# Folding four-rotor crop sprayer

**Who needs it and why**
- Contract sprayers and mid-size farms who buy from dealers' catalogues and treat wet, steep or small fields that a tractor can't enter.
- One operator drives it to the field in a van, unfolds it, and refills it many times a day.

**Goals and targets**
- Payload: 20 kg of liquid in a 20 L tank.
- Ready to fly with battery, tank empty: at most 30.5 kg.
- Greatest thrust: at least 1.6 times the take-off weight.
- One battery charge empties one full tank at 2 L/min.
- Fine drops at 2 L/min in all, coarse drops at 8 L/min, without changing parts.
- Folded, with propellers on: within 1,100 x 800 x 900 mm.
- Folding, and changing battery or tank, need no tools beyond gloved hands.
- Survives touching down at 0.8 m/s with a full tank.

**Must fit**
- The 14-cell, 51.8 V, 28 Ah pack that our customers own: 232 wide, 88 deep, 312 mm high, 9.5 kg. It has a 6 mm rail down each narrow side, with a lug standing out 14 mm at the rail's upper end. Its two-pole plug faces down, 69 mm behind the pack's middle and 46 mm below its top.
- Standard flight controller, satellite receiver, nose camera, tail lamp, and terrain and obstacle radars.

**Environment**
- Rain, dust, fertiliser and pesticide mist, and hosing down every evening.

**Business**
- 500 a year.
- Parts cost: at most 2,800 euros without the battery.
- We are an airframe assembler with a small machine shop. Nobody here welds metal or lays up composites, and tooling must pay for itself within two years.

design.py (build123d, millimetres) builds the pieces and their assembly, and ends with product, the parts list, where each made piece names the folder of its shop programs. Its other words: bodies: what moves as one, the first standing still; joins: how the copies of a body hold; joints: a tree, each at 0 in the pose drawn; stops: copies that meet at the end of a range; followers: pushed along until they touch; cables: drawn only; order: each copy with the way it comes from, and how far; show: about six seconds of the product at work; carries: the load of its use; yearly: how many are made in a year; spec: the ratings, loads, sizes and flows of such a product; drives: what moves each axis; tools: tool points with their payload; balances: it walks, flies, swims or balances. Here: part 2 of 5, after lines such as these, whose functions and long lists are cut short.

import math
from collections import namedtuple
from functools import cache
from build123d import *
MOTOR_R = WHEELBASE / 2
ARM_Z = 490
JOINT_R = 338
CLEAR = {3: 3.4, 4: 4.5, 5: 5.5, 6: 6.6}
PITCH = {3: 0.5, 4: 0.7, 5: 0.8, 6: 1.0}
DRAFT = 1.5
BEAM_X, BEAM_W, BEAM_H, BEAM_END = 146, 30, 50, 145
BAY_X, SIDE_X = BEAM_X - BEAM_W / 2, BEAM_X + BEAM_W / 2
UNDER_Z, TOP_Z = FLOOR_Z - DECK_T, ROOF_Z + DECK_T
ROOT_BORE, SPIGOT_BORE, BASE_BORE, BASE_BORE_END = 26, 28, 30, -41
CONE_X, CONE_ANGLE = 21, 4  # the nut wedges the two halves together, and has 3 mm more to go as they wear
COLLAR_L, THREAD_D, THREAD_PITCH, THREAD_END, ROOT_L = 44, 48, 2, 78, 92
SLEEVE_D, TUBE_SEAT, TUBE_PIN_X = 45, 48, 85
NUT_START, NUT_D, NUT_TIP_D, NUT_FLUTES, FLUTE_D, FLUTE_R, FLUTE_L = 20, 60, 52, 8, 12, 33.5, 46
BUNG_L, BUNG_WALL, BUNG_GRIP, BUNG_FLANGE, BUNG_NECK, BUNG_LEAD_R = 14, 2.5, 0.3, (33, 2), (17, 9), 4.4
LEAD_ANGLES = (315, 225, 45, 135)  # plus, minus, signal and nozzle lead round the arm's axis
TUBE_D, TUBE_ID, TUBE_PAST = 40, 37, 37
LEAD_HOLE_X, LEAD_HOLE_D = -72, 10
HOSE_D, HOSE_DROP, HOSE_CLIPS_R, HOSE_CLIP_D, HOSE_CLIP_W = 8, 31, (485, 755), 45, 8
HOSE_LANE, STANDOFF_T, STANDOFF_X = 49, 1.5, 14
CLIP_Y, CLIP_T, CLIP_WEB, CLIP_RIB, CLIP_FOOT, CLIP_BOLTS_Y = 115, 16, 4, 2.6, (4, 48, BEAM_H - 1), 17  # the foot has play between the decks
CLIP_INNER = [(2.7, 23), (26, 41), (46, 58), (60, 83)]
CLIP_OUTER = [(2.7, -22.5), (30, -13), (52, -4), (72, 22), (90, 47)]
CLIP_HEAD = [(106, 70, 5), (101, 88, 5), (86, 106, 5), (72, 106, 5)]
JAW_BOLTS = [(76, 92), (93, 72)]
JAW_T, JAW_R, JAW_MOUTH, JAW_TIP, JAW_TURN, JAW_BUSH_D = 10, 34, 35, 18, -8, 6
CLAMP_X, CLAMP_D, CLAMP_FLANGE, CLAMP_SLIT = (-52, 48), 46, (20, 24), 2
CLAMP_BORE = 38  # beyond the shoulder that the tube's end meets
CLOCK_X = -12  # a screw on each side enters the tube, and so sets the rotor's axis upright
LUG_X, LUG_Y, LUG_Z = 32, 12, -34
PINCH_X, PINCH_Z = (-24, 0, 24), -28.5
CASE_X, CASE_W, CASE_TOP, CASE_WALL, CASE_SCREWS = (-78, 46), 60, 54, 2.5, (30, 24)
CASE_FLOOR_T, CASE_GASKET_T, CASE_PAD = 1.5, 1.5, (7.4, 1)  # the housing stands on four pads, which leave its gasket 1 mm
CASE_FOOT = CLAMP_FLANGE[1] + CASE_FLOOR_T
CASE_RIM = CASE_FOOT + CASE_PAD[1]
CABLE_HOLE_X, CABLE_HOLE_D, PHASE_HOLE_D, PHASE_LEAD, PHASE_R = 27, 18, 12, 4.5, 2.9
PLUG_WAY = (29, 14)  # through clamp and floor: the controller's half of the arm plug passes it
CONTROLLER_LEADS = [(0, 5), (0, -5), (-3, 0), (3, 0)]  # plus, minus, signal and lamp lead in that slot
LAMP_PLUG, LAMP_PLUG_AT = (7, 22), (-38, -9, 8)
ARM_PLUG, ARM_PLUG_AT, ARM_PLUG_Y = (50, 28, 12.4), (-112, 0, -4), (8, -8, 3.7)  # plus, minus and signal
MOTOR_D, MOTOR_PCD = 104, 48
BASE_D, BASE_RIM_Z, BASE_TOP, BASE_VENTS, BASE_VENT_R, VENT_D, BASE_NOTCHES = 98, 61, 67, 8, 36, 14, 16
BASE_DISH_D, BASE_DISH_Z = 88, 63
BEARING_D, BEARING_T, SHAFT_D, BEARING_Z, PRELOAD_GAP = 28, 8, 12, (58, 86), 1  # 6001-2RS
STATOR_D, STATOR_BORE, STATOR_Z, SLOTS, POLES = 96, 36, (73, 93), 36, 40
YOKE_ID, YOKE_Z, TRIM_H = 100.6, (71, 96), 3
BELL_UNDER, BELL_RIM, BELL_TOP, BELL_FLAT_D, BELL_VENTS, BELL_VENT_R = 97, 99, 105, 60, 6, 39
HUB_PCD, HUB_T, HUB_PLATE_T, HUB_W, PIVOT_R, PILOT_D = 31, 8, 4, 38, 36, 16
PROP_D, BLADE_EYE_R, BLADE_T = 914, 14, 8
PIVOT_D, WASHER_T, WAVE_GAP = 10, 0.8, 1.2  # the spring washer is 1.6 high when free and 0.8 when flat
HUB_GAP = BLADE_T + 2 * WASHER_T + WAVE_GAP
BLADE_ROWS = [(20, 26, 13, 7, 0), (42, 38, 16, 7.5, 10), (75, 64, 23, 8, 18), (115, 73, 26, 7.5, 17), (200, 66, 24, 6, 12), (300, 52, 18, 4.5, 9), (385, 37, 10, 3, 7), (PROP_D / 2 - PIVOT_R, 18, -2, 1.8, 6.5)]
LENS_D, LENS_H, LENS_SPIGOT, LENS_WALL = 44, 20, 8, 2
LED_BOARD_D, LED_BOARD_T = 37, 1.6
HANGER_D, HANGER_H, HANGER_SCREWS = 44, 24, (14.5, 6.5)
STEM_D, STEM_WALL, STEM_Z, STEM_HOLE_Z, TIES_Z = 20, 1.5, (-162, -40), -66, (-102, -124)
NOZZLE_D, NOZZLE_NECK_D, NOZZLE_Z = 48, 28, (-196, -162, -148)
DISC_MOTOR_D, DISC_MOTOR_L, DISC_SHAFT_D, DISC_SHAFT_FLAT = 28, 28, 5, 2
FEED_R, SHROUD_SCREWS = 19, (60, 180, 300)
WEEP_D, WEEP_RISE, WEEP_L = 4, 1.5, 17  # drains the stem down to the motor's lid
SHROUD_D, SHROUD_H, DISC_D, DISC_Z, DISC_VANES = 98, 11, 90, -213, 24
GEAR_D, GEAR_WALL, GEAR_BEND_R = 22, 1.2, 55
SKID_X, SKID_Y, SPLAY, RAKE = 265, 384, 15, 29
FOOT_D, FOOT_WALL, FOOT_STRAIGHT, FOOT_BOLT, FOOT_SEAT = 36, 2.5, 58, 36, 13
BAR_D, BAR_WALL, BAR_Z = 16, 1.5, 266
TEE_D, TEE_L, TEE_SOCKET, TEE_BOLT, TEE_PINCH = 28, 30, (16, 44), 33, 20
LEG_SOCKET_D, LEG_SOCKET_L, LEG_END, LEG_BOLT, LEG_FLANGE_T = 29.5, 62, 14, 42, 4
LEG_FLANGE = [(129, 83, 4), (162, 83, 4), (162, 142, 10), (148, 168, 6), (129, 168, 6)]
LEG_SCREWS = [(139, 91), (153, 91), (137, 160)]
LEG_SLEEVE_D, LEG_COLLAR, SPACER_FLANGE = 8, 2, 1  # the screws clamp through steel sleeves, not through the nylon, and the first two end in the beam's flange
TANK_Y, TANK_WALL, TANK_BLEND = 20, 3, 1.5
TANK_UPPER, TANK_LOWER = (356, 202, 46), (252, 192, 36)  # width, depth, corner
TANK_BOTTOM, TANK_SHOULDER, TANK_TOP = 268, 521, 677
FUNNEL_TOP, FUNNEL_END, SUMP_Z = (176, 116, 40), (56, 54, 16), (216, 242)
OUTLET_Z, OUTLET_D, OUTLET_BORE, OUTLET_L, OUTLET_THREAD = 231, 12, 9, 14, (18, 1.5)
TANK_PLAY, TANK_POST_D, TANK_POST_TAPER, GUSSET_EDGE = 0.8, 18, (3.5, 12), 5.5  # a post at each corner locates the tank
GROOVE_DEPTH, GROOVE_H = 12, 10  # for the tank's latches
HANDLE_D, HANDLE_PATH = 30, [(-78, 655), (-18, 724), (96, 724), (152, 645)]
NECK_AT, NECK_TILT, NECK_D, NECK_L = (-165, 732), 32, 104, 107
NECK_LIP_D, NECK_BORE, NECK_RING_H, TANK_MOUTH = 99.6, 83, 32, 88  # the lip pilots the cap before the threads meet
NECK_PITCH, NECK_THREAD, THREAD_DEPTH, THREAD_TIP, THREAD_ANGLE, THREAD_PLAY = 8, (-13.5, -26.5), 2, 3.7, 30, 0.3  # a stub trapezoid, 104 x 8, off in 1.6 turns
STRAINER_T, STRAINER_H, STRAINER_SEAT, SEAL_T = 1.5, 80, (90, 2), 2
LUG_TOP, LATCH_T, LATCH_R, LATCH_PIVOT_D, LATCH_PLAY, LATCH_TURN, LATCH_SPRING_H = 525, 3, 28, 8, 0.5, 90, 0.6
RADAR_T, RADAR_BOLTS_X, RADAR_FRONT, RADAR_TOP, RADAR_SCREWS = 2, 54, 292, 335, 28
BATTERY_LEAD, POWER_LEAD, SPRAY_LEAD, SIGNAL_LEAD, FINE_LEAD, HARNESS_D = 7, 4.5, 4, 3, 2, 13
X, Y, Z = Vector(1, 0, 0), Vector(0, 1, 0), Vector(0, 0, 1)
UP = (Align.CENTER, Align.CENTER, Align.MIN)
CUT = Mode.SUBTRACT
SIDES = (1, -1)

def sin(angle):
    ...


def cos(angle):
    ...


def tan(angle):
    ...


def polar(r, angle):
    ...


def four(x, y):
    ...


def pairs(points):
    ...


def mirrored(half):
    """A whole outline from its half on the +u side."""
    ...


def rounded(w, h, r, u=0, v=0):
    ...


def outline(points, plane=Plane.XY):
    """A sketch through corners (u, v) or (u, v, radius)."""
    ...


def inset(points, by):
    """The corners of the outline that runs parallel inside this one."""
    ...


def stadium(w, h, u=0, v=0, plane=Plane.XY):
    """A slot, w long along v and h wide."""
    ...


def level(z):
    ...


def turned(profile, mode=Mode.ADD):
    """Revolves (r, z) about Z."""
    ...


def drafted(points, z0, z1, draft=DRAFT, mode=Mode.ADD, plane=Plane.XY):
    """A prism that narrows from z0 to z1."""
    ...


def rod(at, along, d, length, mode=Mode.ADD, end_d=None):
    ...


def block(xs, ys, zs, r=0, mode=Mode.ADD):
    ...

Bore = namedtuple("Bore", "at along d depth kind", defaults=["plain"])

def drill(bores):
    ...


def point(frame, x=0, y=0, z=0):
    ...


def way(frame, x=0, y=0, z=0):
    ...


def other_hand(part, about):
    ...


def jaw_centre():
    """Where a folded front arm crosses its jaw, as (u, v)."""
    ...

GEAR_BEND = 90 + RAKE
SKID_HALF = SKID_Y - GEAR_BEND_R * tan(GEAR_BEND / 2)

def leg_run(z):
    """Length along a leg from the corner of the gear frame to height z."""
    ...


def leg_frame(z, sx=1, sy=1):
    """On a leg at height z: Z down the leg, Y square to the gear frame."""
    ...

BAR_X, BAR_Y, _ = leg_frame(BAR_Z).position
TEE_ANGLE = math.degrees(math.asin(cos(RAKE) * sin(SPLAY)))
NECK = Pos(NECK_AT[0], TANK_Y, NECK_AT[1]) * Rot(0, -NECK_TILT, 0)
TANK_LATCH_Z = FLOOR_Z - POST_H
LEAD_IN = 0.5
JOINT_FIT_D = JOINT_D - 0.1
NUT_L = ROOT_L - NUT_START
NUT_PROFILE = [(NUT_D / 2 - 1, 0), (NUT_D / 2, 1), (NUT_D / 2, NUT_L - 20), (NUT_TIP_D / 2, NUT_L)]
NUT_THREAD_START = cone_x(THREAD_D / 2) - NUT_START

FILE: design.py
NUT_INSIDE = [(THREAD_D / 2, NUT_L), (THREAD_D / 2, NUT_THREAD_START), (JOINT_FIT_D / 2, CONE_X - NUT_START), (JOINT_FIT_D / 2 + 1, 0)]


def make_folding_nut():
    with BuildPart() as nut:
        turned(NUT_PROFILE + NUT_INSIDE)
        with Locations((0, 0, NUT_L - FLUTE_L)), PolarLocations(FLUTE_R, NUT_FLUTES):
            Cylinder(FLUTE_D / 2, FLUTE_L, align=UP, mode=CUT)
    return nut.part


def make_arm_tube():
    """From the root's seat to the lamp, in the arm's frame. The open slot lets the power unit slide on with its leads."""
    start = JOINT_R + TUBE_SEAT
    with BuildPart() as tube:
        rod((start, 0, 0), X, TUBE_D, MOTOR_R + TUBE_PAST - start)
        rod((start, 0, 0), X, TUBE_ID, MOTOR_R, CUT)
        drill([Bore((JOINT_R + TUBE_PIN_X, 0, TUBE_D / 2), -Z, 4, TUBE_D), Bore((MOTOR_R + CABLE_HOLE_X, 0, 0), Z, CABLE_HOLE_D, TUBE_D), Bore((MOTOR_R + LEAD_HOLE_X, 0, 0), -Z, LEAD_HOLE_D, TUBE_D)])
        drill([Bore((MOTOR_R + CLOCK_X, -TUBE_D / 2, 0), Y, 3.05, TUBE_D)])
        block((MOTOR_R + CABLE_HOLE_X, MOTOR_R + TUBE_PAST), (-CABLE_HOLE_D / 2, CABLE_HOLE_D / 2), (0, TUBE_D), mode=CUT)
    return tube.part


def make_arm_plug():
    """Plug and socket between the arm's harness and the power unit's leads."""
    length, wide, high = ARM_PLUG
    with BuildPart() as plug:
        with BuildSketch(Plane.YZ):
            SlotOverall(wide, high)
        extrude(amount=length / 2, both=True)
        drill([Bore((-length / 2, y, 0), X, d, length) for y, d in zip(ARM_PLUG_Y, (POWER_LEAD, POWER_LEAD, SIGNAL_LEAD))])
    return plug.part


ARM_LEADS = (POWER_LEAD, POWER_LEAD, SIGNAL_LEAD, SPRAY_LEAD)


def make_harness_bung():
    """Shuts an arm base toward the bay. A tie draws its neck tight on the four leads, and its flange takes the fold's pull to the base."""
    r, (flange, flange_t), (neck, neck_l) = SPIGOT_BORE / 2 + BUNG_GRIP, BUNG_FLANGE, BUNG_NECK
    with BuildPart() as bung:
        turned([(0, neck_l), (neck / 2, neck_l), (neck / 2, flange_t), (flange / 2, flange_t), (flange / 2, 0), (r + 1.7, 0), (r, -1.7), (r, 2 - BUNG_L), (r - 1, -BUNG_L),
                (r - BUNG_WALL, -BUNG_L), (r - BUNG_WALL - 0.3, -3, 1), (0, -3)])
        # It is slit to each hole with a knife, and so goes round leads that have their plugs
        drill([Bore((*polar(BUNG_LEAD_R, -angle), neck_l), -Z, d, BUNG_L) for angle, d in zip(LEAD_ANGLES, ARM_LEADS)])
    return bung.part


def make_harness_tie():
    inner, wide = BUNG_NECK[0] - 0.6, 4.8
    with BuildPart() as tie:
        ring(inner, inner + 2.4, -wide / 2, wide / 2)
        block((-3, 3), (-inner / 2 - 5, -inner / 2 - 0.5), (-3, 3))
    return tie.part


def make_hose_clip():
    half = HOSE_CLIP_W / 2
    with BuildPart() as clip:
        for y, d in ((0, HOSE_CLIP_D), (-HOSE_DROP, HOSE_D + 4.6)):
            rod((0, y, 0), Z, d, half, end_d=d - 0.2)
        drafted(rounded(3, 8, 0, 0, -TUBE_D / 2 - 3), 0, half)
        mirror(about=Plane.XY)
        drill([Bore((0, 0, half), -Z, TUBE_D - 0.5, HOSE_CLIP_W), Bore((0, -HOSE_DROP, half), -Z, HOSE_D + 0.4, HOSE_CLIP_W)])
    return clip.part


def make_hose_standoff():
    """Hangs from z = 0, under the socket's screw."""
    eye = ARM_Z - HOSE_LANE - UNDER_Z
    with BuildPart() as standoff:
        block((-6, STANDOFF_X + 2), (-6, 6), (-STANDOFF_T, 0), 2)
        block((STANDOFF_X - 2, STANDOFF_X + 2), (-4, 4), (eye, 0))
        rod((STANDOFF_X - 2, 0, eye), X, HOSE_D + 5, 4)
        drill([Bore((0, 0, 0), -Z, CLEAR[5], STANDOFF_T), Bore((STANDOFF_X - 2, 0, eye), X, HOSE_D + 1, 4)])
    return standoff.part


# ================================================================ stowage clips
CLIP_CELLS = [(CLIP_INNER[0], CLIP_OUTER[0], CLIP_OUTER[1]), (CLIP_INNER[0], CLIP_OUTER[1], CLIP_INNER[1]), (CLIP_INNER[1], *CLIP_OUTER[1:4]),
              (CLIP_INNER[1], CLIP_OUTER[3], CLIP_INNER[2]), (CLIP_INNER[2], CLIP_OUTER[3], CLIP_OUTER[4]), (CLIP_INNER[2], CLIP_OUTER[4], CLIP_INNER[3])]
CLIP_BORES = [Bore((0, 0, side * CLIP_BOLTS_Y), X, CLEAR[4], CLIP_FOOT[0] + 1) for side in SIDES]


@cache
def clip_moulding():
    thick, wide, high = CLIP_FOOT
    with BuildPart() as bracket:
        drafted(inset([*CLIP_OUTER, *reversed(CLIP_INNER)], -CLIP_RIB / 2), 0, CLIP_T / 2, 1)
        drafted([CLIP_INNER[-1], CLIP_OUTER[-1], *CLIP_HEAD], 0, CLIP_WEB / 2, 1)
        for cell in CLIP_CELLS:
            drafted([(u, v, 0.8) for u, v in inset(cell, CLIP_RIB / 2)], 0, CLIP_T / 2, -1, CUT)
        drafted(rounded(thick + 0.2, high, 1, thick / 2 + 0.1), 0, wide / 2, 0.6)
        mirror(about=Plane.XY)
        drill([Bore((u, v, CLIP_WEB / 2), -Z, CLEAR[4], CLIP_WEB) for u, v in JAW_BOLTS])
    return bracket.part


def make_clip_bracket():
    with BuildPart() as bracket:
        add(clip_moulding())
        drill(CLIP_BORES)
    return bracket.part


def make_clip_jaw():
    """Its seat is higher than wide, since the arm lies aslant in it."""
    half, lip = JAW_T / 2, JAW_MOUTH / 2
    frame = Pos(*jaw_centre()) * Rot(0, 0, JAW_TURN)
    with BuildPart() as jaw:
        with BuildSketch(level(-half)):
            add(outline([(66, 92, 7), (92, 61, 7), (116, 90), (92, 140)]))
            with Locations(frame):
                Circle(JAW_R)
                add(outline([(0, JAW_R), (JAW_TIP, JAW_R - 1, 4), (JAW_TIP, 1 - JAW_R, 4), (0, -JAW_R)]))
                add(outline([(JAW_TIP, 40), (50, 40), (50, -40), (JAW_TIP, -40)]), mode=CUT)
                Ellipse(TUBE_D / 2, TUBE_D / 2 + 2.5, mode=CUT)
                add(outline([(0, lip), (JAW_TIP - 4, lip), (JAW_TIP + 1, lip + 4), (JAW_TIP + 1, -lip - 4), (JAW_TIP - 4, -lip), (0, -lip)]), mode=CUT)
            with Locations(*JAW_BOLTS):
                Circle(JAW_BUSH_D / 2 + 0.1, mode=CUT)
        extrude(amount=JAW_T)
    return jaw.part


def flanged_spacer(bore, d, length, flange_d, flange=SPACER_FLANGE):
    with BuildPart() as spacer:
        turned([(bore / 2, -length), (d / 2, -length), (d / 2, 0), (flange_d / 2, 0), (flange_d / 2, flange), (bore / 2, flange)])
    return spacer.part


def make_jaw_bush():
    return flanged_spacer(4.3, JAW_BUSH_D, JAW_T, 10)


# ================================================================ landing gear
LEG_L = leg_run(UNDER_Z) - LEG_END - GEAR_BEND_R * tan(GEAR_BEND / 2)
LEG_HOLES = (FOOT_BOLT, LEG_L + LEG_END - LEG_BOLT)  # from the end of the bend


def make_gear_frame():
    """One bent tube, flat in XY with the skid along X."""
    up = Vector(-sin(RAKE), cos(RAKE))
    bend_end = Vector(SKID_HALF, GEAR_BEND_R) + Vector(*polar(GEAR_BEND_R, RAKE))
    with BuildPart() as frame:
        with BuildLine():
            top = Vector(SKID_Y, 0) + up * (leg_run(UNDER_Z) - LEG_END)
            FilletPolyline((-top.X, top.Y), (-SKID_Y, 0), (SKID_Y, 0), top, radius=GEAR_BEND_R)
        with BuildSketch(Plane(top, z_dir=up)):
            Circle(GEAR_D / 2)
            Circle(GEAR_D / 2 - GEAR_WALL, mode=CUT)
        sweep()
        spots = [(SKID_HALF - FOOT_BOLT, 0), *[tuple(bend_end + up * run)[:2] for run in LEG_HOLES]]
        drill([Bore((x, y, GEAR_D / 2), -Z, CLEAR[4], GEAR_D) for x, y in pairs(spots)])
    return frame.part


BAR_HALF = BAR_X - TEE_SOCKET[0]
BAR_SLEEVE = (6, 14)
BAR_BOLT_UP = [Vector(-X).cross(way(leg_frame(BAR_Z, side), z=1)).normalized() for side in SIDES]
BAR_BORES = [
    *[Bore(X * (side * (BAR_X - TEE_BOLT)) + up * (BAR_D / 2), -up, CLEAR[4], BAR_D) for side, up in zip(SIDES, BAR_BOLT_UP)],
    *[Bore((side * RADAR_BOLTS_X, 0, face * BAR_D / 2), -face * Z, d, BAR_D / 2) for side in SIDES for face, d in ((1, BAR_SLEEVE[0] + 0.1), (-1, CLEAR[4]))],
]


def make_crossbar():
    with BuildPart() as bar:
        rod((-BAR_HALF, 0, 0), X, BAR_D, 2 * BAR_HALF)
        rod((-BAR_HALF, 0, 0), X, BAR_D - 2 * BAR_WALL, 2 * BAR_HALF, CUT)
        drill(BAR_BORES)
    return bar.part


TEE_BRANCH = Vector(cos(TEE_ANGLE), 0, sin(TEE_ANGLE))
TEE_EARS, TEE_BOSS, TEE_WALL = 4.5, 11.5, 3
TEE_PARTING = Plane((0, 0.4, 0), z_dir=Y)  # the halves stand apart, so that their screws squeeze the tubes


@cache
def tee_body():
    """Z up the leg; the crossbar comes in along the branch."""
    outer, half, branch = TEE_D / 2, TEE_L / 2, BAR_D + 2 * TEE_WALL
    with BuildPart() as body:
        turned([(0, -half), (GEAR_D / 2, -half), (outer, 0.5 - half), (outer, half - 0.5), (GEAR_D / 2, half), (0, half)])
        rod((0, 0, 0), TEE_BRANCH, branch, TEE_SOCKET[1] - 0.5)
        rod(TEE_BRANCH * (TEE_SOCKET[1] - 0.5), TEE_BRANCH, branch, 0.5, end_d=BAR_D)
        drafted([(-12, -8), (-12, 8), (-TEE_PINCH - 5.5, 6, 4), (-TEE_PINCH - 5.5, -6, 4)], 0, -TEE_EARS, 2, plane=Plane.XZ)
        rod(TEE_BRANCH * TEE_BOLT, Y, 10, TEE_BOSS, end_d=9)
        split(bisect_by=TEE_PARTING)
    return body.part


@cache
def make_tee_shell_a():
    with BuildPart() as shell:
        add(tee_body())
        drill([Bore((0, 0, -TEE_L), Z, GEAR_D, 2 * TEE_L), Bore((0, 0, 0), TEE_BRANCH, BAR_D, 2 * TEE_SOCKET[1])])
        drill([Bore(at, Y, CLEAR[4], TEE_D) for at in (X * -TEE_PINCH, TEE_BRANCH * TEE_BOLT)])
    return shell.part


def make_tee_shell_b():
    return other_hand(make_tee_shell_a(), Plane.XZ)


LEG_TOP = leg_frame(UNDER_Z).inverse()  # from the front right corner of the frame into its leg socket
LEG_DECK = Plane(LEG_TOP * Pos(0, 0, UNDER_Z))
LEG_SOCKET_BORES = [
    *[Bore(point(LEG_TOP, x, y, UNDER_Z), -LEG_DECK.z_dir, LEG_SLEEVE_D + 0.1, LEG_FLANGE_T) for x, y in LEG_SCREWS],
    Bore((0, 0, LEG_SOCKET_L), -Z, GEAR_D + 0.25, LEG_SOCKET_L - LEG_END, "point"),
    Bore((0, LEG_SOCKET_D / 2, LEG_BOLT), -Y, CLEAR[4], LEG_SOCKET_D),
]


def leg_socket_recess():
    with BuildPart() as recess:
        rod((0, 0, LEG_END), -Z, GEAR_D - 1.1, 2 * LEG_END, end_d=GEAR_D + 2)
    return recess.part


@cache
def leg_socket_moulding():
    drop = LEG_FLANGE_T / cos(RAKE) / cos(SPLAY)
    with BuildPart() as socket:
        loft([outline(LEG_FLANGE, LEG_DECK), Pos(0, 0, drop) * outline(inset(LEG_FLANGE, 0.2), LEG_DECK)], ruled=True)
        rod((0, 0, -12), Z, LEG_SOCKET_D + 0.9, LEG_SOCKET_L + 12, end_d=LEG_SOCKET_D - 1.3)
        back = point(LEG_TOP, BEAM_X, LEG_SCREWS[0][1] + 6, UNDER_Z)
        web = Plane((0, 0, 0), x_dir=(back.X, back.Y, 0))
        reach = math.hypot(back.X, back.Y)
        loft([outline(rounded(reach, 3.2, 0, reach / 2), web.offset(back.Z)), outline(rounded(13, 2.2, 0, 6.5), web.offset(LEG_SOCKET_L - 8))], ruled=True)
        split(bisect_by=LEG_DECK, keep=Keep.BOTTOM)
        rod((0, 0, LEG_END), Z, GEAR_D - 1.1, LEG_SOCKET_L - LEG_END, CUT, GEAR_D)
        add(leg_socket_recess(), mode=CUT)
    return socket.part


@cache
def make_leg_socket_a():
    with BuildPart() as socket:
        add(leg_socket_moulding())
        drill(LEG_SOCKET_BORES)
    return socket.part


def make_leg_socket_b():
    return other_hand(make_leg_socket_a(), Plane.YZ)


def make_leg_sleeve():
    return flanged_spacer(5.3, LEG_SLEEVE_D, LEG_FLANGE_T, 11, LEG_COLLAR)


FOOT_ENDS = [Rot(0, 0, side * GEAR_BEND / 2) * Pos(GEAR_BEND_R, 0, 0) * Rot(0, 0, side * 90) for side in SIDES]
FOOT_BOLTS = [end * Pos(FOOT_BOLT, 0, 0) for end in FOOT_ENDS]


def foot_sweep(profile):
    """Half of a body round the bend: (run, radius) along both straights, and the first radius between them."""
    with BuildPart() as straight:
        revolve(outline([(0, 0), *profile, (profile[-1][0], 0)]), Axis.X, 180)
    with BuildPart() as body:
        with BuildSketch(Plane.XZ.rotated((0, 0, -GEAR_BEND / 2))):
            with Locations((GEAR_BEND_R, 0)):
                Circle(profile[0][1])
            split(bisect_by=Plane.XZ, keep=Keep.BOTTOM)
        revolve(axis=Axis.Z, revolution_arc=GEAR_BEND)
        with Locations(*FOOT_ENDS):
            add(straight.part)
    return body.part


@cache
def foot_body():
    with BuildPart() as body:
        add(foot_sweep([(0, FOOT_D / 2), (FOOT_STRAIGHT - 3, FOOT_D / 2), (FOOT_STRAIGHT - 0.5, FOOT_D / 2 - 2), (FOOT_STRAIGHT, GEAR_D / 2)]))
        rod(point(FOOT_BOLTS[0], z=FOOT_SEAT), Z, 8.4, 6, CUT, 8.8)
        drafted([polar(4.2, 60 * k) for k in range(6)], FOOT_SEAT, FOOT_SEAT + 6, -1, CUT, Plane(FOOT_BOLTS[1]))
    return body.part


def make_foot_shell():
    """Two of them, face to face, make a foot, of 85 Shore A. The tube rides on three pairs of saddles, which give 4 mm into the hollow in a hard landing."""
    room, grip = FOOT_D / 2 - FOOT_WALL, GEAR_D / 2
    saddles = [(at + run, r) for at in (5, FOOT_BOLT) for run, r in ((-1.3, room), (-1, grip), (1, grip), (1.3, room))]
    ribs = [(0, room), *saddles, (FOOT_STRAIGHT - 4, room), (FOOT_STRAIGHT - 2.6, grip), (FOOT_STRAIGHT, grip)]
    with BuildPart() as shell:
        add(foot_body())
        with BuildPart(mode=CUT):
            add(foot_sweep(ribs))
            with BuildPart(mode=CUT):
                for bolt in FOOT_BOLTS:
                    rod(point(bolt, z=6), Z, 12.4, 12, end_d=13)
                add(foot_sweep([(0, grip), (FOOT_STRAIGHT, grip)]), mode=CUT)
        drill([Bore(bolt.position, Z, CLEAR[4], FOOT_D) for bolt in FOOT_BOLTS])
    return shell.part


# ================================================================ power unit
CLAMP_SECTION = mirrored([(CASE_W / 2, CLAMP_FLANGE[1], 1), (CASE_W / 2, CLAMP_FLANGE[0], 1), (16.5, CLAMP_FLANGE[0], 2), (16.5, 12), (LUG_Y, 8), (LUG_Y, LUG_Z, 2)])
CLAMP_SLOT_W, CLAMP_SLOT_Y = 10, 22
CLAMP_BORES = [
    *[Bore((x, y, CLAMP_FLANGE[1]), -Z, CLEAR[4], CLAMP_FLANGE[1] - CLAMP_FLANGE[0]) for x, y in four(*CASE_SCREWS)],
    *[Bore((x, -LUG_Y, PINCH_Z), Y, CLEAR[4], LUG_Y) for x in PINCH_X],
    *[Bore((x, LUG_Y, PINCH_Z), -Y, 4, LUG_Y, "tap") for x in PINCH_X],
    *[Bore((side * HANGER_SCREWS[0], side * HANGER_SCREWS[1], LUG_Z), Z, 4, 8, "blind") for side in SIDES],
    *[Bore((CLOCK_X, side * CLAMP_D / 2, 0), -side * Y, 3, 4, "tap") for side in SIDES],
]


def clamp_section():
    with BuildSketch(Plane.YZ.offset(CLAMP_X[0])) as section:
        with Locations(Rot(0, 0, 90)):
            Circle(CLAMP_D / 2)
        add(outline(CLAMP_SECTION))
        Circle(CLAMP_BORE / 2, mode=CUT)
    return section.sketch


def make_tube_clamp():
    with BuildPart() as clamp:
        extrude(clamp_section(), CLAMP_X[1] - CLAMP_X[0], dir=X)
        rod((CLAMP_X[0], 0, 0), X, TUBE_D, TUBE_PAST - CLAMP_X[0], CUT)
        rod((CLAMP_X[0], 0, 0), X, TUBE_D + 2 * LEAD_IN, 2 * LEAD_IN, CUT, TUBE_D - 2 * LEAD_IN)
        for side in SIDES:
            block((side * LUG_X, side * 60), (-20, 20), (LUG_Z, -CLAMP_D / 2), mode=CUT)
        for x, y in four(CASE_SCREWS[0], CLAMP_SLOT_Y + CLAMP_SLOT_W):
            with BuildSketch(level(LUG_Z)):
                with Locations((x, y)):
                    SlotCenterToCenter(2 * CLAMP_SLOT_W, CLAMP_SLOT_W, rotation=90)
            extrude(amount=CLAMP_FLANGE[0] - LUG_Z, mode=CUT)
        block(CLAMP_X, (-CLAMP_SLIT / 2, CLAMP_SLIT / 2), (LUG_Z, 0), mode=CUT)
        extrude(stadium(*PLUG_WAY, CABLE_HOLE_X), CLAMP_FLANGE[1], dir=Z, mode=CUT)
        drill(CLAMP_BORES)
    return clamp.part


CASE_PLAN = rounded(CASE_X[1] - CASE_X[0], CASE_W, 7, sum(CASE_X) / 2)
CASE_CEILING = CASE_TOP - 3
MOTOR_SCREWS = [polar(MOTOR_PCD / 2, 45 + 90 * k) for k in range(4)]
ESC_SCREWS = [(x, side * 15) for x in (-54, -66) for side in SIDES]
CASE_BORES = [Bore((x, y, CASE_FOOT), Z, 4, 11, "blind") for x, y in four(*CASE_SCREWS)]
SHAFT_WELL_D = 21.5  # a closed well for the rotor shaft's screw


@cache
def case_body():
    with BuildPart() as body:
        drafted(CASE_PLAN, CASE_RIM, CASE_TOP, 1.5)
        fillet(body.edges().group_by(Axis.Z)[-1], 2)
        rod((0, 0, CASE_TOP), Z, BEARING_D - 0.15, BEARING_Z[0] - PRELOAD_GAP - CASE_TOP, end_d=BEARING_D - 0.5)
        rod((0, 0, CASE_CEILING - 0.5), Z, SHAFT_WELL_D - 0.3, BEARING_Z[0] - CASE_CEILING, CUT, SHAFT_WELL_D + 0.3)
    return body.part


@cache
def case_casting():
    with BuildPart() as case:
        add(case_body())
        with BuildPart(mode=CUT) as room:
            drafted(inset(CASE_PLAN, CASE_WALL), CASE_RIM, CASE_CEILING, 2)
            for x, y in four(*CASE_SCREWS):
                post = mirrored([(3.8, math.copysign(CASE_W / 2, y)), (3.8, y - math.copysign(3.8, y), 3.5)])
                drafted([(x + u, *rest) for u, *rest in post], CASE_RIM, CASE_CEILING, -2, CUT)
            fillet(room.edges().group_by(Axis.Z)[-1], 1)
            rod((0, 0, CASE_CEILING), -Z, SHAFT_WELL_D + 6, 3, CUT, SHAFT_WELL_D + 2)
        for x, y in four(*CASE_SCREWS):
            rod((x, y, CASE_RIM), -Z, *CASE_PAD, end_d=CASE_PAD[0] - 0.2)
        for (x, y), d in [((-BASE_VENT_R, 0), PHASE_HOLE_D), *[(at, CLEAR[4]) for at in MOTOR_SCREWS], *[(at, CLEAR[3]) for at in ESC_SCREWS]]:
            rod((x, y, CASE_CEILING), Z, d + 0.5, BEARING_Z[0] - CASE_CEILING, CUT, d - 0.3)
    return case.part


def make_controller_housing():
    with BuildPart() as case:
        add(case_casting())
        drill(CASE_BORES)
    return case.part

def make_housing_floor():
    """Shuts the controller's housing from below, also where it overhangs the clamp."""
    with BuildPart() as floor:
        extrude(outline(CASE_PLAN), CASE_FLOOR_T, dir=Z)
        extrude(stadium(*PLUG_WAY, CABLE_HOLE_X), CASE_FLOOR_T, dir=Z, mode=CUT)
        drill([Bore((x, y, 0), Z, CLEAR[4], CASE_FLOOR_T) for x, y in four(*CASE_SCREWS)])
    return floor.part


GROMMET_LIP, GROMMET_SKIRT = 1.5, (CABLE_HOLE_D - 0.4, 13, 16)


def make_housing_gasket():
    with BuildPart() as sheet:
        extrude(outline(CASE_PLAN), CASE_GASKET_T, dir=Z)
        extrude(stadium(*[size + 2 * GROMMET_LIP + 0.4 for size in PLUG_WAY], CABLE_HOLE_X), CASE_GASKET_T, dir=Z, mode=CUT)
        drill([Bore((x, y, 0), Z, CASE_PAD[0] + 0.4, CASE_GASKET_T) for x, y in four(*CASE_SCREWS)])
    return sheet.part


def make_lead_grommet():
    """Seals the controller's four leads in the housing's floor. Its skirt reaches through the tube's slot, and keeps them off the carbon."""
    step, (*skirt, low) = TUBE_D / 2 + 0.3, GROMMET_SKIRT
    with BuildPart() as grommet:
        extrude(stadium(*[size + 2 * GROMMET_LIP for size in PLUG_WAY], plane=level(CASE_FOOT)), CASE_PAD[1], dir=Z)
        extrude(stadium(*[size + 2 * BUNG_GRIP for size in PLUG_WAY], plane=level(step)), CASE_FOOT - step, dir=Z)
        extrude(stadium(*skirt, plane=level(low)), step - low, dir=Z)
        # It is slit to each hole with a knife
        drill([Bore((x, y, low), Z, d, CASE_RIM - low) for (x, y), d in zip(CONTROLLER_LEADS, (*ARM_LEADS[:3], FINE_LEAD))])
    return grommet.part


PHASES = [polar(PHASE_R, angle) for angle in (60, 180, 300)]


def make_phase_grommet():
    r = PHASE_HOLE_D / 2
    with BuildPart() as grommet:
        turned([(0, CASE_CEILING - 1), (r + 1.5, CASE_CEILING - 1), (r + 1.5, CASE_CEILING), (r + 0.3, CASE_CEILING), (r + 0.1, CASE_TOP), (r + 0.7, CASE_TOP), (r - 0.3, BASE_TOP + 0.5), (0, BASE_TOP + 0.5)])
        drill([Bore((x, y, CASE_CEILING - 1), Z, PHASE_LEAD, 20) for x, y in PHASES])
    return grommet.part


BEARING_TOP = BEARING_Z[1] + BEARING_T
TOWER_TOP = BEARING_TOP + 2
TOWER_STEP_R = STATOR_BORE / 2 + 2.5
MOTOR_BASE_PROFILE = [(CASE_W / 2, CASE_TOP), (BASE_D / 2, BASE_RIM_Z), (BASE_D / 2, BASE_TOP), (TOWER_STEP_R, BASE_TOP), (TOWER_STEP_R, STATOR_Z[0]),
                      (STATOR_BORE / 2 - 0.02, STATOR_Z[0]), (STATOR_BORE / 2 - 0.02, TOWER_TOP - 1), (STATOR_BORE / 2 - 1, TOWER_TOP)]
SEAT_R = (BEARING_D + 0.02) / 2  # a slip fit: the upper bearing is bonded against the lip, and the lower one slides on its spring
MOTOR_BASE_INSIDE = [(SEAT_R - 2, TOWER_TOP), (SEAT_R - 2, BEARING_TOP), (SEAT_R, BEARING_TOP), (SEAT_R, CASE_TOP + LEAD_IN), (SEAT_R + LEAD_IN, CASE_TOP)]
NOTCH_W, NOTCH_H, NOTCH_R = 10, 4, 50.5


def make_motor_base():
    with BuildPart() as base:
        turned(MOTOR_BASE_PROFILE + MOTOR_BASE_INSIDE)
        ring(2 * TOWER_STEP_R, BASE_DISH_D, BASE_DISH_Z, BASE_TOP, CUT)
        with Locations((0, 0, CASE_TOP)), PolarLocations(BASE_VENT_R, BASE_VENTS):
            Cylinder(VENT_D / 2, BASE_TOP - CASE_TOP, align=UP, mode=CUT)
        with Locations((0, 0, BASE_TOP - NOTCH_H)), PolarLocations(NOTCH_R, BASE_NOTCHES):
            Cylinder(NOTCH_W / 2, NOTCH_H, align=UP, mode=CUT)
        drill([Bore((x, y, BASE_TOP), -Z, 4, BASE_TOP - CASE_TOP, "tap") for x, y in MOTOR_SCREWS])
    return base.part


def ring(inner, outer, z0, z1, mode=Mode.ADD):
    turned([(inner / 2, z0), (outer / 2, z0), (outer / 2, z1), (inner / 2, z1)], mode)


HUB_SCREWS = [polar(HUB_PCD / 2, 45 + 90 * k) for k in range(4)]
BELL_SPIGOT_Z = STATOR_Z[1] + 0.5
BELL_PROFILE = [(YOKE_ID / 2 - 0.4, BELL_SPIGOT_Z), (YOKE_ID / 2 - 0.02, BELL_SPIGOT_Z + 0.4), (YOKE_ID / 2 - 0.02, YOKE_Z[1]), (MOTOR_D / 2, YOKE_Z[1]), (MOTOR_D / 2, BELL_RIM), (BELL_FLAT_D / 2, BELL_TOP)]
BELL_INSIDE = [(SHAFT_D / 2, BELL_TOP), (SHAFT_D / 2, BELL_UNDER), (STATOR_D / 2 + 0.5, BELL_UNDER), (STATOR_D / 2 + 0.5, BELL_SPIGOT_Z)]


def make_bell_cap():
    with BuildPart() as cap:
        turned(BELL_PROFILE + BELL_INSIDE)
        with Locations((0, 0, BELL_UNDER)), PolarLocations(BELL_VENT_R, BELL_VENTS, 30):
            Cylinder(VENT_D / 2, BELL_TOP - BELL_UNDER, align=UP, mode=CUT)
        drill([Bore((x, y, BELL_TOP), -Z, 4, BELL_TOP - BELL_UNDER, "tap") for x, y in HUB_SCREWS])
    return cap.part


TRIM_PROFILE = [(STATOR_D / 2 + 1, YOKE_Z[0] - TRIM_H), (MOTOR_D / 2, YOKE_Z[0] - TRIM_H), (MOTOR_D / 2, YOKE_Z[0]), (YOKE_ID / 2 - 0.02, YOKE_Z[0]), (YOKE_ID / 2 - 0.02, STATOR_Z[0] - 0.2), (STATOR_D / 2 + 1, STATOR_Z[0] - 0.2)]


def make_bell_ring():
    with BuildPart() as trim:
        turned(TRIM_PROFILE)
    return trim.part


SHAFT_WASHER_T = 3  # it spans the bearing's bore under the screw's load
SHAFT_END = BEARING_Z[0] + 0.8  # the washer clamps the inner rings even if both bearings are 0.12 narrow
SHAFT_PROFILE = [(SHAFT_D / 2 - LEAD_IN, SHAFT_END), (SHAFT_D / 2, SHAFT_END + LEAD_IN), (SHAFT_D / 2, BELL_UNDER - LEAD_IN), (SHAFT_D / 2 + 0.02, BELL_UNDER), (SHAFT_D / 2 + 0.02, BELL_TOP),
                 (PILOT_D / 2 - 0.03, BELL_TOP), (PILOT_D / 2 - 0.03, BELL_TOP + 2.5), (PILOT_D / 2 - LEAD_IN, BELL_TOP + 3)]
SHAFT_BORE = Bore((0, 0, SHAFT_END), Z, 5, 13, "blind")


def make_rotor_shaft():
    with BuildPart() as shaft:
        turned([(0, SHAFT_END), *SHAFT_PROFILE, (0, SHAFT_PROFILE[-1][1])])
        drill([SHAFT_BORE])
    return shaft.part


SHIM_D = (SHAFT_D + 0.1, 16.5)


def make_bell_shim():
    with BuildPart() as shim:
        ring(*SHIM_D, BEARING_TOP, BELL_UNDER)
    return shim.part


def make_inner_spacer():
    """The shaft's screw clamps both inner rings through it. Nothing stands between the outer rings, so the wave spring preloads both rows of balls."""
    with BuildPart() as spacer:
        ring(*SHIM_D, BEARING_Z[0] + BEARING_T, BEARING_Z[1])
    return spacer.part


TOOTH_W, BACK_IRON_D = 3, 68


def make_stator():
    with BuildPart() as stator:
        with BuildSketch(level(STATOR_Z[0])):
            Circle(STATOR_D / 2)
            with PolarLocations(0, SLOTS, 180 / SLOTS):
                add(outline([(BACK_IRON_D / 2, 1.4), (46.5, 2.5), (46.5, 1), (49, 1), (49, -1), (46.5, -1), (46.5, -2.5), (BACK_IRON_D / 2, -1.4)]), mode=CUT)
            Circle(STATOR_BORE / 2, mode=CUT)
            with PolarLocations(0, 9):
                add(outline([(21, -5.5, 2), (29.5, -8.5, 2), (31, 0), (29.5, 8.5, 2), (21, 5.5, 2)]), mode=CUT)
        extrude(amount=STATOR_Z[1] - STATOR_Z[0])
    return stator.part


def make_winding():
    """The end turns over each tooth and the coil sides in the slots."""
    low, high = STATOR_Z
    with BuildPart() as coil:
        loft([outline(rounded(w, high - low + 6, 0, 0, (low + high) / 2), Plane.YZ.offset(r)) for r, w in ((35, 5.8), (45.5, 7.6))], ruled=True)
        block((30, 50), (-TOOTH_W / 2 - 0.1, TOOTH_W / 2 + 0.1), (low, high), mode=CUT)
    with BuildPart() as winding:
        with PolarLocations(0, SLOTS):
            add(coil.part)
        ring(2 * BASE_VENT_R - 5, 2 * BASE_VENT_R + 5, low - 4, low - 2)
    return winding.part


def make_magnet_yoke():
    with BuildPart() as yoke:
        ring(YOKE_ID, MOTOR_D, *YOKE_Z)
        with Locations((0, 0, STATOR_Z[0])), PolarLocations(STATOR_D / 2 + 1.5, POLES):
            Box(2.2, 6, STATOR_Z[1] - STATOR_Z[0], align=UP)
    return yoke.part


ESC_FRONT, ESC_FLOOR, ESC_BOARD_Z = 42, CASE_FOOT + CASE_GASKET_T, 32
BULLET_X, BULLETS_Y, BULLET_Z, BULLET, BULLET_PIN = 30, (9, 0, -9), 38, (7.5, 14), (5, 8)


def make_speed_controller():
    """Potted base, board, transistor block, capacitors and phase sockets; its own leads leave the base over the floor's slot."""
    with BuildPart() as esc:
        block((CASE_X[0] + 3.5, -38), (-26.5, 26.5), (ESC_FLOOR, ESC_BOARD_Z), 5)
        block((-45, ESC_FRONT), (-18, 18), (ESC_FLOOR, ESC_BOARD_Z))
        block((CASE_X[0] + 7, -46), (-22, 22), (ESC_BOARD_Z, CASE_CEILING), 2)
        for side in SIDES:
            rod((-24, side * 18.5, ESC_BOARD_Z + 4), X, 11, 26)
        block((BULLET_X, ESC_FRONT), (-14, 14), (ESC_BOARD_Z, 44))
        drill([Bore((x, y, CASE_CEILING), -Z, 3, 7) for x, y in ESC_SCREWS] + [Bore((BULLET_X, y, BULLET_Z), X, *BULLET_PIN) for y in BULLETS_Y])
    return esc.part


def make_phase_plug():
    """Its lead has 58 mm from the grommet to the plug, and hangs 34 out of the open housing: it is plugged in with the controller held clear below."""
    with BuildPart() as plug:
        rod((0, 0, 0), Z, *BULLET)
        rod((0, 0, 0), -Z, BULLET_PIN[0] + 0.04, BULLET_PIN[1] - 0.5)
        rod((0, 0, BULLET[1] / 2), Z, PHASE_LEAD, BULLET[1], CUT)
    return plug.part


HUB_OUTLINE = mirrored([(14, -HUB_W / 2, 20), (PIVOT_R + BLADE_EYE_R, -BLADE_EYE_R + 2, 11), (PIVOT_R + BLADE_EYE_R, BLADE_EYE_R - 2, 11), (14, HUB_W / 2, 20)])
HUB_BLOCK_X = PIVOT_R - BLADE_EYE_R - 0.1


def make_propeller_hub():
    with BuildPart() as hub:
        extrude(outline(HUB_OUTLINE), HUB_T + HUB_GAP, dir=Z)
        for side in SIDES:
            block((side * HUB_BLOCK_X, side * 60), (-30, 30), (HUB_T, 30), mode=CUT)
        drill([Bore((0, 0, 0), Z, PILOT_D, 30), *[Bore((x, y, 0), Z, CLEAR[4], 30) for x, y in HUB_SCREWS], *[Bore((side * PIVOT_R, 0, 0), Z, 6, HUB_T, "tap") for side in SIDES]])
    return hub.part


HUB_PLATE_HOLES = [(0, 0, 12), *[(x, y, CLEAR[4]) for x, y in HUB_SCREWS], *[(side * PIVOT_R, 0, 6.3) for side in SIDES]]


def make_hub_plate():
    with BuildPart() as plate:
        extrude(outline(HUB_OUTLINE), HUB_PLATE_T, dir=Z)
        drill([Bore((x, y, 0), Z, d, HUB_PLATE_T) for x, y, d in HUB_PLATE_HOLES])
    return plate.part


PIVOT_BUSH_D = (6.1, PIVOT_D)


def make_blade_bush():
    """The blade turns on it, and the pivot screw clamps plate and hub through it."""
    with BuildPart() as bush:
        ring(*PIVOT_BUSH_D, 0, HUB_GAP)
    return bush.part


def aerofoil(station, chord, lead, thick, twist):
    camber = 0.05 * chord * min(twist / 10, 1)

    def at(along, up):
        u, v = lead - chord * along, camber * (0 < along < 1) + thick / 2 * up
        return u * cos(twist) - v * sin(twist), u * sin(twist) + v * cos(twist)

    with BuildSketch(Plane.YZ.offset(station)) as section:
        with BuildLine():
            Bezier(at(0, 0), at(0, 1.2), at(0.45, 1.4), at(1, 0.12))
            Line(at(1, 0.12), at(1, -0.12))
            Bezier(at(1, -0.12), at(0.45, -1), at(0, -1.2), at(0, 0))
        make_face()
    return section.sketch


@cache
def make_ccw_blade():
    neck = BLADE_ROWS[0][0] + 4
    with BuildPart() as blade:
        loft([aerofoil(*row) for row in BLADE_ROWS])
        with BuildSketch():
            Circle(BLADE_EYE_R)
            add(outline([(0, -BLADE_EYE_R), (neck, -BLADE_EYE_R, 3), (neck, BLADE_EYE_R, 3), (0, BLADE_EYE_R)]))
            Circle(PIVOT_D / 2 + 0.08, mode=CUT)
        extrude(amount=BLADE_T / 2, both=True)
    return blade.part


def make_cw_blade():
    return other_hand(make_ccw_blade(), Plane.XZ)


def lens_profile(wall):
    r = LENS_D / 2 - wall
    return [(r, 0), (r - 1.5, LENS_H - wall, 14 - wall), (0, LENS_H - wall)]


def make_lamp_lens():
    spigot = CLAMP_BORE / 2 - 0.05
    with BuildPart() as lens:
        turned([(0, -LENS_SPIGOT), (spigot - 0.15, -LENS_SPIGOT), (spigot, 0), *lens_profile(0)])
        turned([(0, -LENS_SPIGOT), (spigot - 1.6, -LENS_SPIGOT), (spigot - 2.1, LENS_H - LENS_WALL - 0.5, 11), (0, LENS_H - LENS_WALL - 0.5)], CUT)
    return lens.part


def make_lamp_board():
    with BuildPart() as board:
        Cylinder(LED_BOARD_D / 2, LED_BOARD_T, align=UP)
    return board.part


def make_lamp_plug():
    """Plug and socket in the lamp's lead; its loop hangs out of the clamp when the unit is off its tube."""
    d, length = LAMP_PLUG
    with BuildPart() as plug:
        turned([(FINE_LEAD / 2, 0), (d / 2, 0), (d / 2, length / 4), (d / 3, length / 2), (FINE_LEAD / 2, length / 2)])
        mirror(about=Plane.XY)
    return plug.part


# ================================================================ nozzle
HANGER_Z = LUG_Z - HANGER_H
HANGER_SEAT = 6
HANGER_SCREW_SPOTS = [(side * HANGER_SCREWS[0], side * HANGER_SCREWS[1]) for side in SIDES]
HANGER_BORE = Bore((0, -HANGER_D / 2, HANGER_Z + 9), Y, 4, 13, "tap")
HANGER_PROFILE = [(HANGER_D / 2 - 2, HANGER_Z), (HANGER_D / 2, HANGER_Z + 2), (HANGER_D / 2, LUG_Z)]
HANGER_INSIDE = [(STEM_D / 2 - STEM_WALL, LUG_Z), (STEM_D / 2 - STEM_WALL, STEM_Z[1]), (STEM_D / 2 + 0.03, STEM_Z[1]), (STEM_D / 2 + 0.03, HANGER_Z + LEAD_IN), (STEM_D / 2 + LEAD_IN, HANGER_Z)]
COUNTERBORE_D = 8


def make_nozzle_hanger():
    with BuildPart() as hanger:
        turned(HANGER_PROFILE + HANGER_INSIDE)
        for x, y in HANGER_SCREW_SPOTS:
            drill([Bore((x, y, HANGER_Z), Z, COUNTERBORE_D, HANGER_H - HANGER_SEAT), Bore((x, y, HANGER_Z), Z, CLEAR[4], HANGER_H)])
        drill([HANGER_BORE])
    return hanger.part


STEM_SCREWS_Z = (HANGER_BORE.at[2], sum(NOZZLE_Z[1:]) / 2)
STEM_BORES = [Bore((STEM_D / 2, 0, STEM_HOLE_Z), -X, LEAD_HOLE_D, 6), *[Bore((0, -STEM_D / 2, z), Y, 4.1, 3) for z in STEM_SCREWS_Z]]


def make_nozzle_stem():
    with BuildPart() as stem:
        ring(STEM_D - 2 * STEM_WALL, STEM_D, *STEM_Z)
        drill(STEM_BORES)
    return stem.part


DISC_MOTOR_TOP = NOZZLE_Z[0] + DISC_MOTOR_L
NOZZLE_PROFILE = [(NOZZLE_D / 2, NOZZLE_Z[0]), (NOZZLE_D / 2, NOZZLE_Z[1] - 1), (NOZZLE_D / 2 - 1, NOZZLE_Z[1]), (NOZZLE_NECK_D / 2, NOZZLE_Z[1]), (NOZZLE_NECK_D / 2, NOZZLE_Z[2] - 1), (NOZZLE_NECK_D / 2 - 1, NOZZLE_Z[2])]
NOZZLE_INSIDE = [(STEM_D / 2 + LEAD_IN, NOZZLE_Z[2]), (STEM_D / 2 + 0.03, NOZZLE_Z[2] - LEAD_IN), (STEM_D / 2 + 0.03, STEM_Z[0]), (8, STEM_Z[0]), (8, DISC_MOTOR_TOP),
                 (DISC_MOTOR_D / 2 + 0.02, DISC_MOTOR_TOP), (DISC_MOTOR_D / 2 + 0.02, NOZZLE_Z[0] + LEAD_IN), (DISC_MOTOR_D / 2 + LEAD_IN, NOZZLE_Z[0])]
FEED_ANGLE = 150
FEED_AT = polar(FEED_R, FEED_ANGLE)
SHROUD_SPOTS = [polar(FEED_R, FEED_ANGLE + angle) for angle in SHROUD_SCREWS]
NOZZLE_BORES = [
    Bore((*FEED_AT, NOZZLE_Z[0]), Z, 5 - PITCH[5], NOZZLE_Z[1] - NOZZLE_Z[0]),
    Bore((*FEED_AT, NOZZLE_Z[1]), -Z, 5, 8, "blind"),
    *[Bore((x, y, NOZZLE_Z[0]), Z, 3, 8, "blind") for x, y in SHROUD_SPOTS],
    Bore((0, -NOZZLE_NECK_D / 2, STEM_SCREWS_Z[1]), Y, 4, 5, "tap"),
    Bore((0, -NOZZLE_D / 2, DISC_MOTOR_TOP + WEEP_RISE), Y, WEEP_D, WEEP_L),
]


def make_nozzle_housing():
    with BuildPart() as housing:
        turned(NOZZLE_PROFILE + NOZZLE_INSIDE)
        drill(NOZZLE_BORES)
    return housing.part


SHROUD_T = 2
SHROUD_OUTSIDE = [(0, 0), (NOZZLE_D / 2 + 1, 0), (SHROUD_D / 2 - 0.2, 3 - SHROUD_H), (SHROUD_D / 2, -SHROUD_H)]


def make_nozzle_shroud():
    with BuildPart() as shroud:
        turned([*SHROUD_OUTSIDE, (SHROUD_D / 2 - SHROUD_T, -SHROUD_H), (SHROUD_D / 2 - SHROUD_T - 0.2, 1.6 - SHROUD_H), (NOZZLE_D / 2 + 0.5, -SHROUD_T), (0, -SHROUD_T)])
        drill([Bore((x, y, 0), -Z, d, SHROUD_T) for (x, y), d in [((0, 0), 14), (FEED_AT, 4), *[(at, CLEAR[3]) for at in SHROUD_SPOTS]]])
    return shroud.part


DISC_T, DISC_HUB_H, VANE_H, VANE_R = 2, 10, 2.5, (22, 43.5)


def shaft_flat(gap, z):
    with BuildSketch(level(z)) as section:
        Circle(DISC_SHAFT_D / 2 + gap)
        split(bisect_by=Plane.YZ.offset(DISC_SHAFT_FLAT + gap), keep=Keep.BOTTOM)
    return section.sketch


def make_spray_disc():
    with BuildPart() as disc:
        turned([(0, 0), (DISC_D / 2, 0), (DISC_D / 2 - 0.3, DISC_T), (5.6, DISC_T, 1), (5.3, DISC_HUB_H), (0, DISC_HUB_H)])
        with BuildPart(mode=Mode.PRIVATE) as vane:
            drafted(rounded(VANE_R[1] - VANE_R[0], 1.3, 0, sum(VANE_R) / 2), DISC_T, DISC_T + VANE_H, 2)
        with PolarLocations(0, DISC_VANES):
            add(vane.part)
        loft([shaft_flat(0.02, 0), shaft_flat(0.13, DISC_HUB_H)], ruled=True, mode=CUT)
    return disc.part


def make_disc_motor():
    with BuildPart() as motor:
        rod((0, 0, NOZZLE_Z[0]), Z, DISC_MOTOR_D, DISC_MOTOR_L)
        rod((0, 0, NOZZLE_Z[0] + 5), Z, 14.6, DISC_MOTOR_L - 11, CUT)
        rod((0, 0, NOZZLE_Z[0]), Z, 7.06, DISC_MOTOR_L - 2, CUT)
    return motor.part


def make_disc_rotor():
    shoulder = DISC_Z + DISC_HUB_H
    with BuildPart() as rotor:
        rod((0, 0, shoulder), Z, 7, DISC_MOTOR_TOP - 3 - shoulder)
        rod((0, 0, NOZZLE_Z[0] + 5.1), Z, 14, DISC_MOTOR_L - 11.2)
        extrude(shaft_flat(0, DISC_Z + 0.2), DISC_HUB_H, dir=Z)
        rod((0, 0, DISC_Z), Z, 3, 8, CUT)
    return rotor.part


VALVE_NECK, VALVE_SEAT, VALVE_H = 15, 21, 33


def make_drip_valve():
    """It keeps the tank from draining through the stopped pumps."""
    with BuildPart() as valve:
        turned([(1.5, -5), (2.5, -5), (2.5, 0), (4, 0), (4, VALVE_NECK), (6.5, VALVE_NECK + 1), (6.5, VALVE_H), (HOSE_D / 2, VALVE_H), (HOSE_D / 2, VALVE_SEAT), (1.5, VALVE_SEAT)])
    return valve.part


def make_tube_grommet():
    r = LEAD_HOLE_D / 2
    with BuildPart() as grommet:
        turned([(r - 1.5, -4.4), (r - 0.2, -4.4), (r + 0.7, -3.6), (r + 0.2, -3.6), (r + 0.2, 0), (r + 1.5, 0), (r + 1.5, 1), (r - 1.5, 1)])
    return grommet.part


def make_hose_tie():
    """Round the stem and the hose, which lies toward +X."""
    with BuildPart() as tie:
        for out, mode in ((1, Mode.ADD), (0, CUT)):
            stem, hose = STEM_D / 2 + out, HOSE_D / 2 + out
            lean = math.degrees(math.asin((stem - hose) / FEED_R))
            with BuildSketch(mode=Mode.PRIVATE) as band:
                Circle(stem)
                with Locations((FEED_R, 0)):
                    Circle(hose)
                (a, b), (c, d) = polar(stem, 90 - lean), polar(hose, 90 - lean)
                add(outline([(a, -b), (FEED_R + c, -d), (FEED_R + c, d), (a, b)]))
            extrude(band.sketch, 2, both=True, mode=mode)
        block((-STEM_D / 2 - 5, -STEM_D / 2 - 0.5), (-2.5, 2.5), (-3, 3))
    return tie.part


def make_line_plug():
    """Plug and socket, screwed together in a lead; it passes the tube's hole before the slit grommet goes in."""
    with BuildPart() as plug:
        turned([(2, 0), (4.5, 0), (4.5, 4), (4, 4), (4, 9), (3, 13), (2, 13)])
        mirror(about=Plane.XY)
    return plug.part


# ================================================================ tank
def tank_box(size, z0, z1, low, high, wall):
    """A rounded box whose sides lean away from the mould's parting."""
    w, d, r = size
    lean = d / 2 * tan(DRAFT)
    plan = mirrored([(w / 2 - lean, -d / 2, r), (w / 2, 0, 400), (w / 2 - lean, d / 2, r)])
    with BuildPart() as box:
        extrude(outline(inset(plan, wall), level(z0 + wall)), z1 - z0 - 2 * wall, dir=Z)
        fillet(box.edges().group_by(Axis.Z)[0], low - wall)
        fillet(box.edges().group_by(Axis.Z)[-1], high - wall)
    return box.part


NECK_FRAME = Pos(0, -TANK_Y, 0) * NECK
GROOVE_X, GROOVE_Z = TANK_LOWER[0] / 2 - GROOVE_DEPTH, TANK_LATCH_Z - LATCH_T - TANK_PLAY
GROOVE = [(BAY_X, GROOVE_Z), (GROOVE_X, GROOVE_Z, 3), (GROOVE_X, GROOVE_Z + GROOVE_H, 3), (BAY_X, GROOVE_Z + GROOVE_H + (BAY_X - GROOVE_X) * tan(35))]


@cache
def tank_body(wall=0):
    """The tank's outside, or with a wall the room for the liquid; y = 0 is the mould's parting."""
    funnel_slope = math.atan2(TANK_BOTTOM - SUMP_Z[1], (FUNNEL_TOP[0] + FUNNEL_TOP[1] - FUNNEL_END[0] - FUNNEL_END[1]) / 4)
    with BuildPart() as handle:
        with BuildLine() as path:
            FilletPolyline(*[(x, 0, z) for x, z in HANDLE_PATH], radius=24)
        with BuildSketch(Plane(path.line @ 0, z_dir=path.line % 0)):
            Circle(HANDLE_D / 2 - wall)
        sweep()
    with BuildPart() as sump:
        side = mirrored([(13, SUMP_Z[0], 10), (FUNNEL_END[0] / 2 + 6, SUMP_Z[1] + 14), (FUNNEL_END[0] / 2 + 6, TANK_BOTTOM + 20)])
        extrude(outline(inset(side, wall), Plane.XZ), FUNNEL_END[1] / 2 + 1 - wall, both=True)
        fillet([e for f in sump.faces().filter_by(Plane.XZ) for e in f.edges() if e.center().Z < SUMP_Z[1] + 10], 6 - wall)
    with BuildPart() as neck:
        turned([(0, -NECK_RING_H - wall), (NECK_D / 2 - wall, -NECK_RING_H - wall, 4 - wall), (NECK_D / 2 - wall, wall - NECK_L), (0, wall - NECK_L)])
    with BuildPart() as funnel:
        lift = wall / math.cos(funnel_slope)
        rows = [([a + (b - a) * t for a, b in zip(FUNNEL_END, FUNNEL_TOP)], SUMP_Z[1] + (TANK_BOTTOM - SUMP_Z[1]) * t) for t in (-0.2, 1.15)]
        loft([outline(rounded(*size), level(z + lift)) for size, z in rows], ruled=True)
    with BuildPart() as body:
        add(tank_box(TANK_UPPER, TANK_SHOULDER, TANK_TOP, 14, 34, wall))
        for solid in (neck.part.moved(NECK_FRAME), handle.part, tank_box(TANK_LOWER, TANK_BOTTOM, TANK_TOP - 40, 20, 10, wall)):
            add(solid)
            fillet(body.edges(Select.NEW), TANK_BLEND + wall)
        add(funnel.part)
        add(sump.part)
        for side in SIDES:
            extrude(outline(inset([(side * x, *rest) for x, *rest in GROOVE], -wall), Plane.XZ), TANK_LOWER[1], both=True, mode=CUT)
    return body.part


OUTLET_Y = FUNNEL_END[1] / 2 + 1
TANK_BORE = Bore((0, OUTLET_Y, OUTLET_Z), -Y, OUTLET_D, TANK_WALL + 1)


def make_tank():
    with BuildPart() as tank:
        add(tank_body())
        add(tank_body(TANK_WALL), mode=CUT)
        drill([TANK_BORE, Bore(NECK_FRAME.position, way(NECK_FRAME, z=-1), TANK_MOUTH, NECK_RING_H + TANK_WALL + 1)])
    return tank.part


OUTLET_R = OUTLET_THREAD[0] / 2
OUTLET_PROFILE = [(OUTLET_R - 1, OUTLET_L), (OUTLET_R, OUTLET_L - 1), (OUTLET_R, 0), (OUTLET_D / 2 - 0.05, 0), (OUTLET_D / 2 - 0.05, -TANK_WALL)]


def make_tank_outlet():
    with BuildPart() as outlet:
        turned([(OUTLET_BORE / 2, OUTLET_L), *OUTLET_PROFILE, (OUTLET_BORE / 2, -TANK_WALL)])
    return outlet.part


# Along the outlet's axis, with Y pointing down: the valve's start, plug, shoulder and end
TAP_Z, TAP_D, TAP_PLUG_D, TAP_TOP, TAP_TURN, LEVER = (4, 22, 31, 41), 24, 14, 14, 90, (8, 4, 32)


def make_tank_valve():
    """It stays on the tank. Shut, it lets the filter be opened or the tank be lifted out; with the union off, it is the drain."""
    start, middle, shoulder, end = TAP_Z
    with BuildPart() as body:
        turned([(0, start), (TAP_D / 2, start), (TAP_D / 2, shoulder), (OUTLET_R, shoulder), (OUTLET_R, end), (0, end)])
        rod((0, 0, middle), Y, TAP_PLUG_D + 5, TAP_TOP)
        beside, along = -LEVER[0] / 2 - 1, 6.5
        for x, z in ((beside, along), (along, beside)):
            rod((x, TAP_TOP, middle + z), Y, 2, 3)
        drill([Bore((0, 0, 0), Z, 2 * OUTLET_R, OUTLET_L), Bore((0, 0, 0), Z, OUTLET_BORE, end), Bore((0, TAP_TOP, middle), -Y, TAP_PLUG_D, TAP_TOP + 8)])
    return body.part


def make_valve_plug():
    wide, thick, reach = LEVER
    with BuildPart() as plug:
        rod((0, TAP_TOP + 0.1, 0), -Y, TAP_PLUG_D - 0.06, TAP_TOP + 8)
        with BuildSketch(Plane.XZ.offset(-TAP_TOP - 0.1)):
            with Locations((0, reach / 2)):
                SlotCenterToCenter(reach, wide, rotation=90)
        extrude(amount=-thick)
        drill([Bore((0, 0, -TAP_PLUG_D), Z, OUTLET_BORE, 2 * TAP_PLUG_D)])
    return plug.part


BEAD_R = (47, 48)  # the narrow lip that the cap's seal meets
NECK_PROFILE = [(BEAD_R[1], 0), (NECK_LIP_D / 2, -STRAINER_SEAT[1]), (NECK_LIP_D / 2, NECK_THREAD[0]), (NECK_D / 2, NECK_THREAD[0] - 1), (NECK_D / 2, NECK_THREAD[1]), (NECK_LIP_D / 2, NECK_THREAD[1]), (NECK_LIP_D / 2, -NECK_RING_H)]
NECK_END = -NECK_RING_H - TANK_WALL
NECK_SPIGOT = [(TANK_MOUTH / 2 - 0.1, -NECK_RING_H), (TANK_MOUTH / 2 - 0.1, NECK_END + LEAD_IN), (TANK_MOUTH / 2 - 0.1 - LEAD_IN, NECK_END)]
NECK_INSIDE = [(BEAD_R[0], 0), (STRAINER_SEAT[0] / 2, -STRAINER_SEAT[1]), (NECK_BORE / 2, -STRAINER_SEAT[1])]


NECK_ROOT_R, CAP_ROOT_R = NECK_D / 2 - THREAD_DEPTH, NECK_D / 2 + THREAD_PLAY
# Where each groove crosses +X below the thread; the seal pushes the cap up against the flanks
NECK_GROOVE_Z = NECK_THREAD[1] - NECK_PITCH / 2
CAP_GROOVE_Z = NECK_GROOVE_Z - NECK_PITCH / 2 + THREAD_PLAY
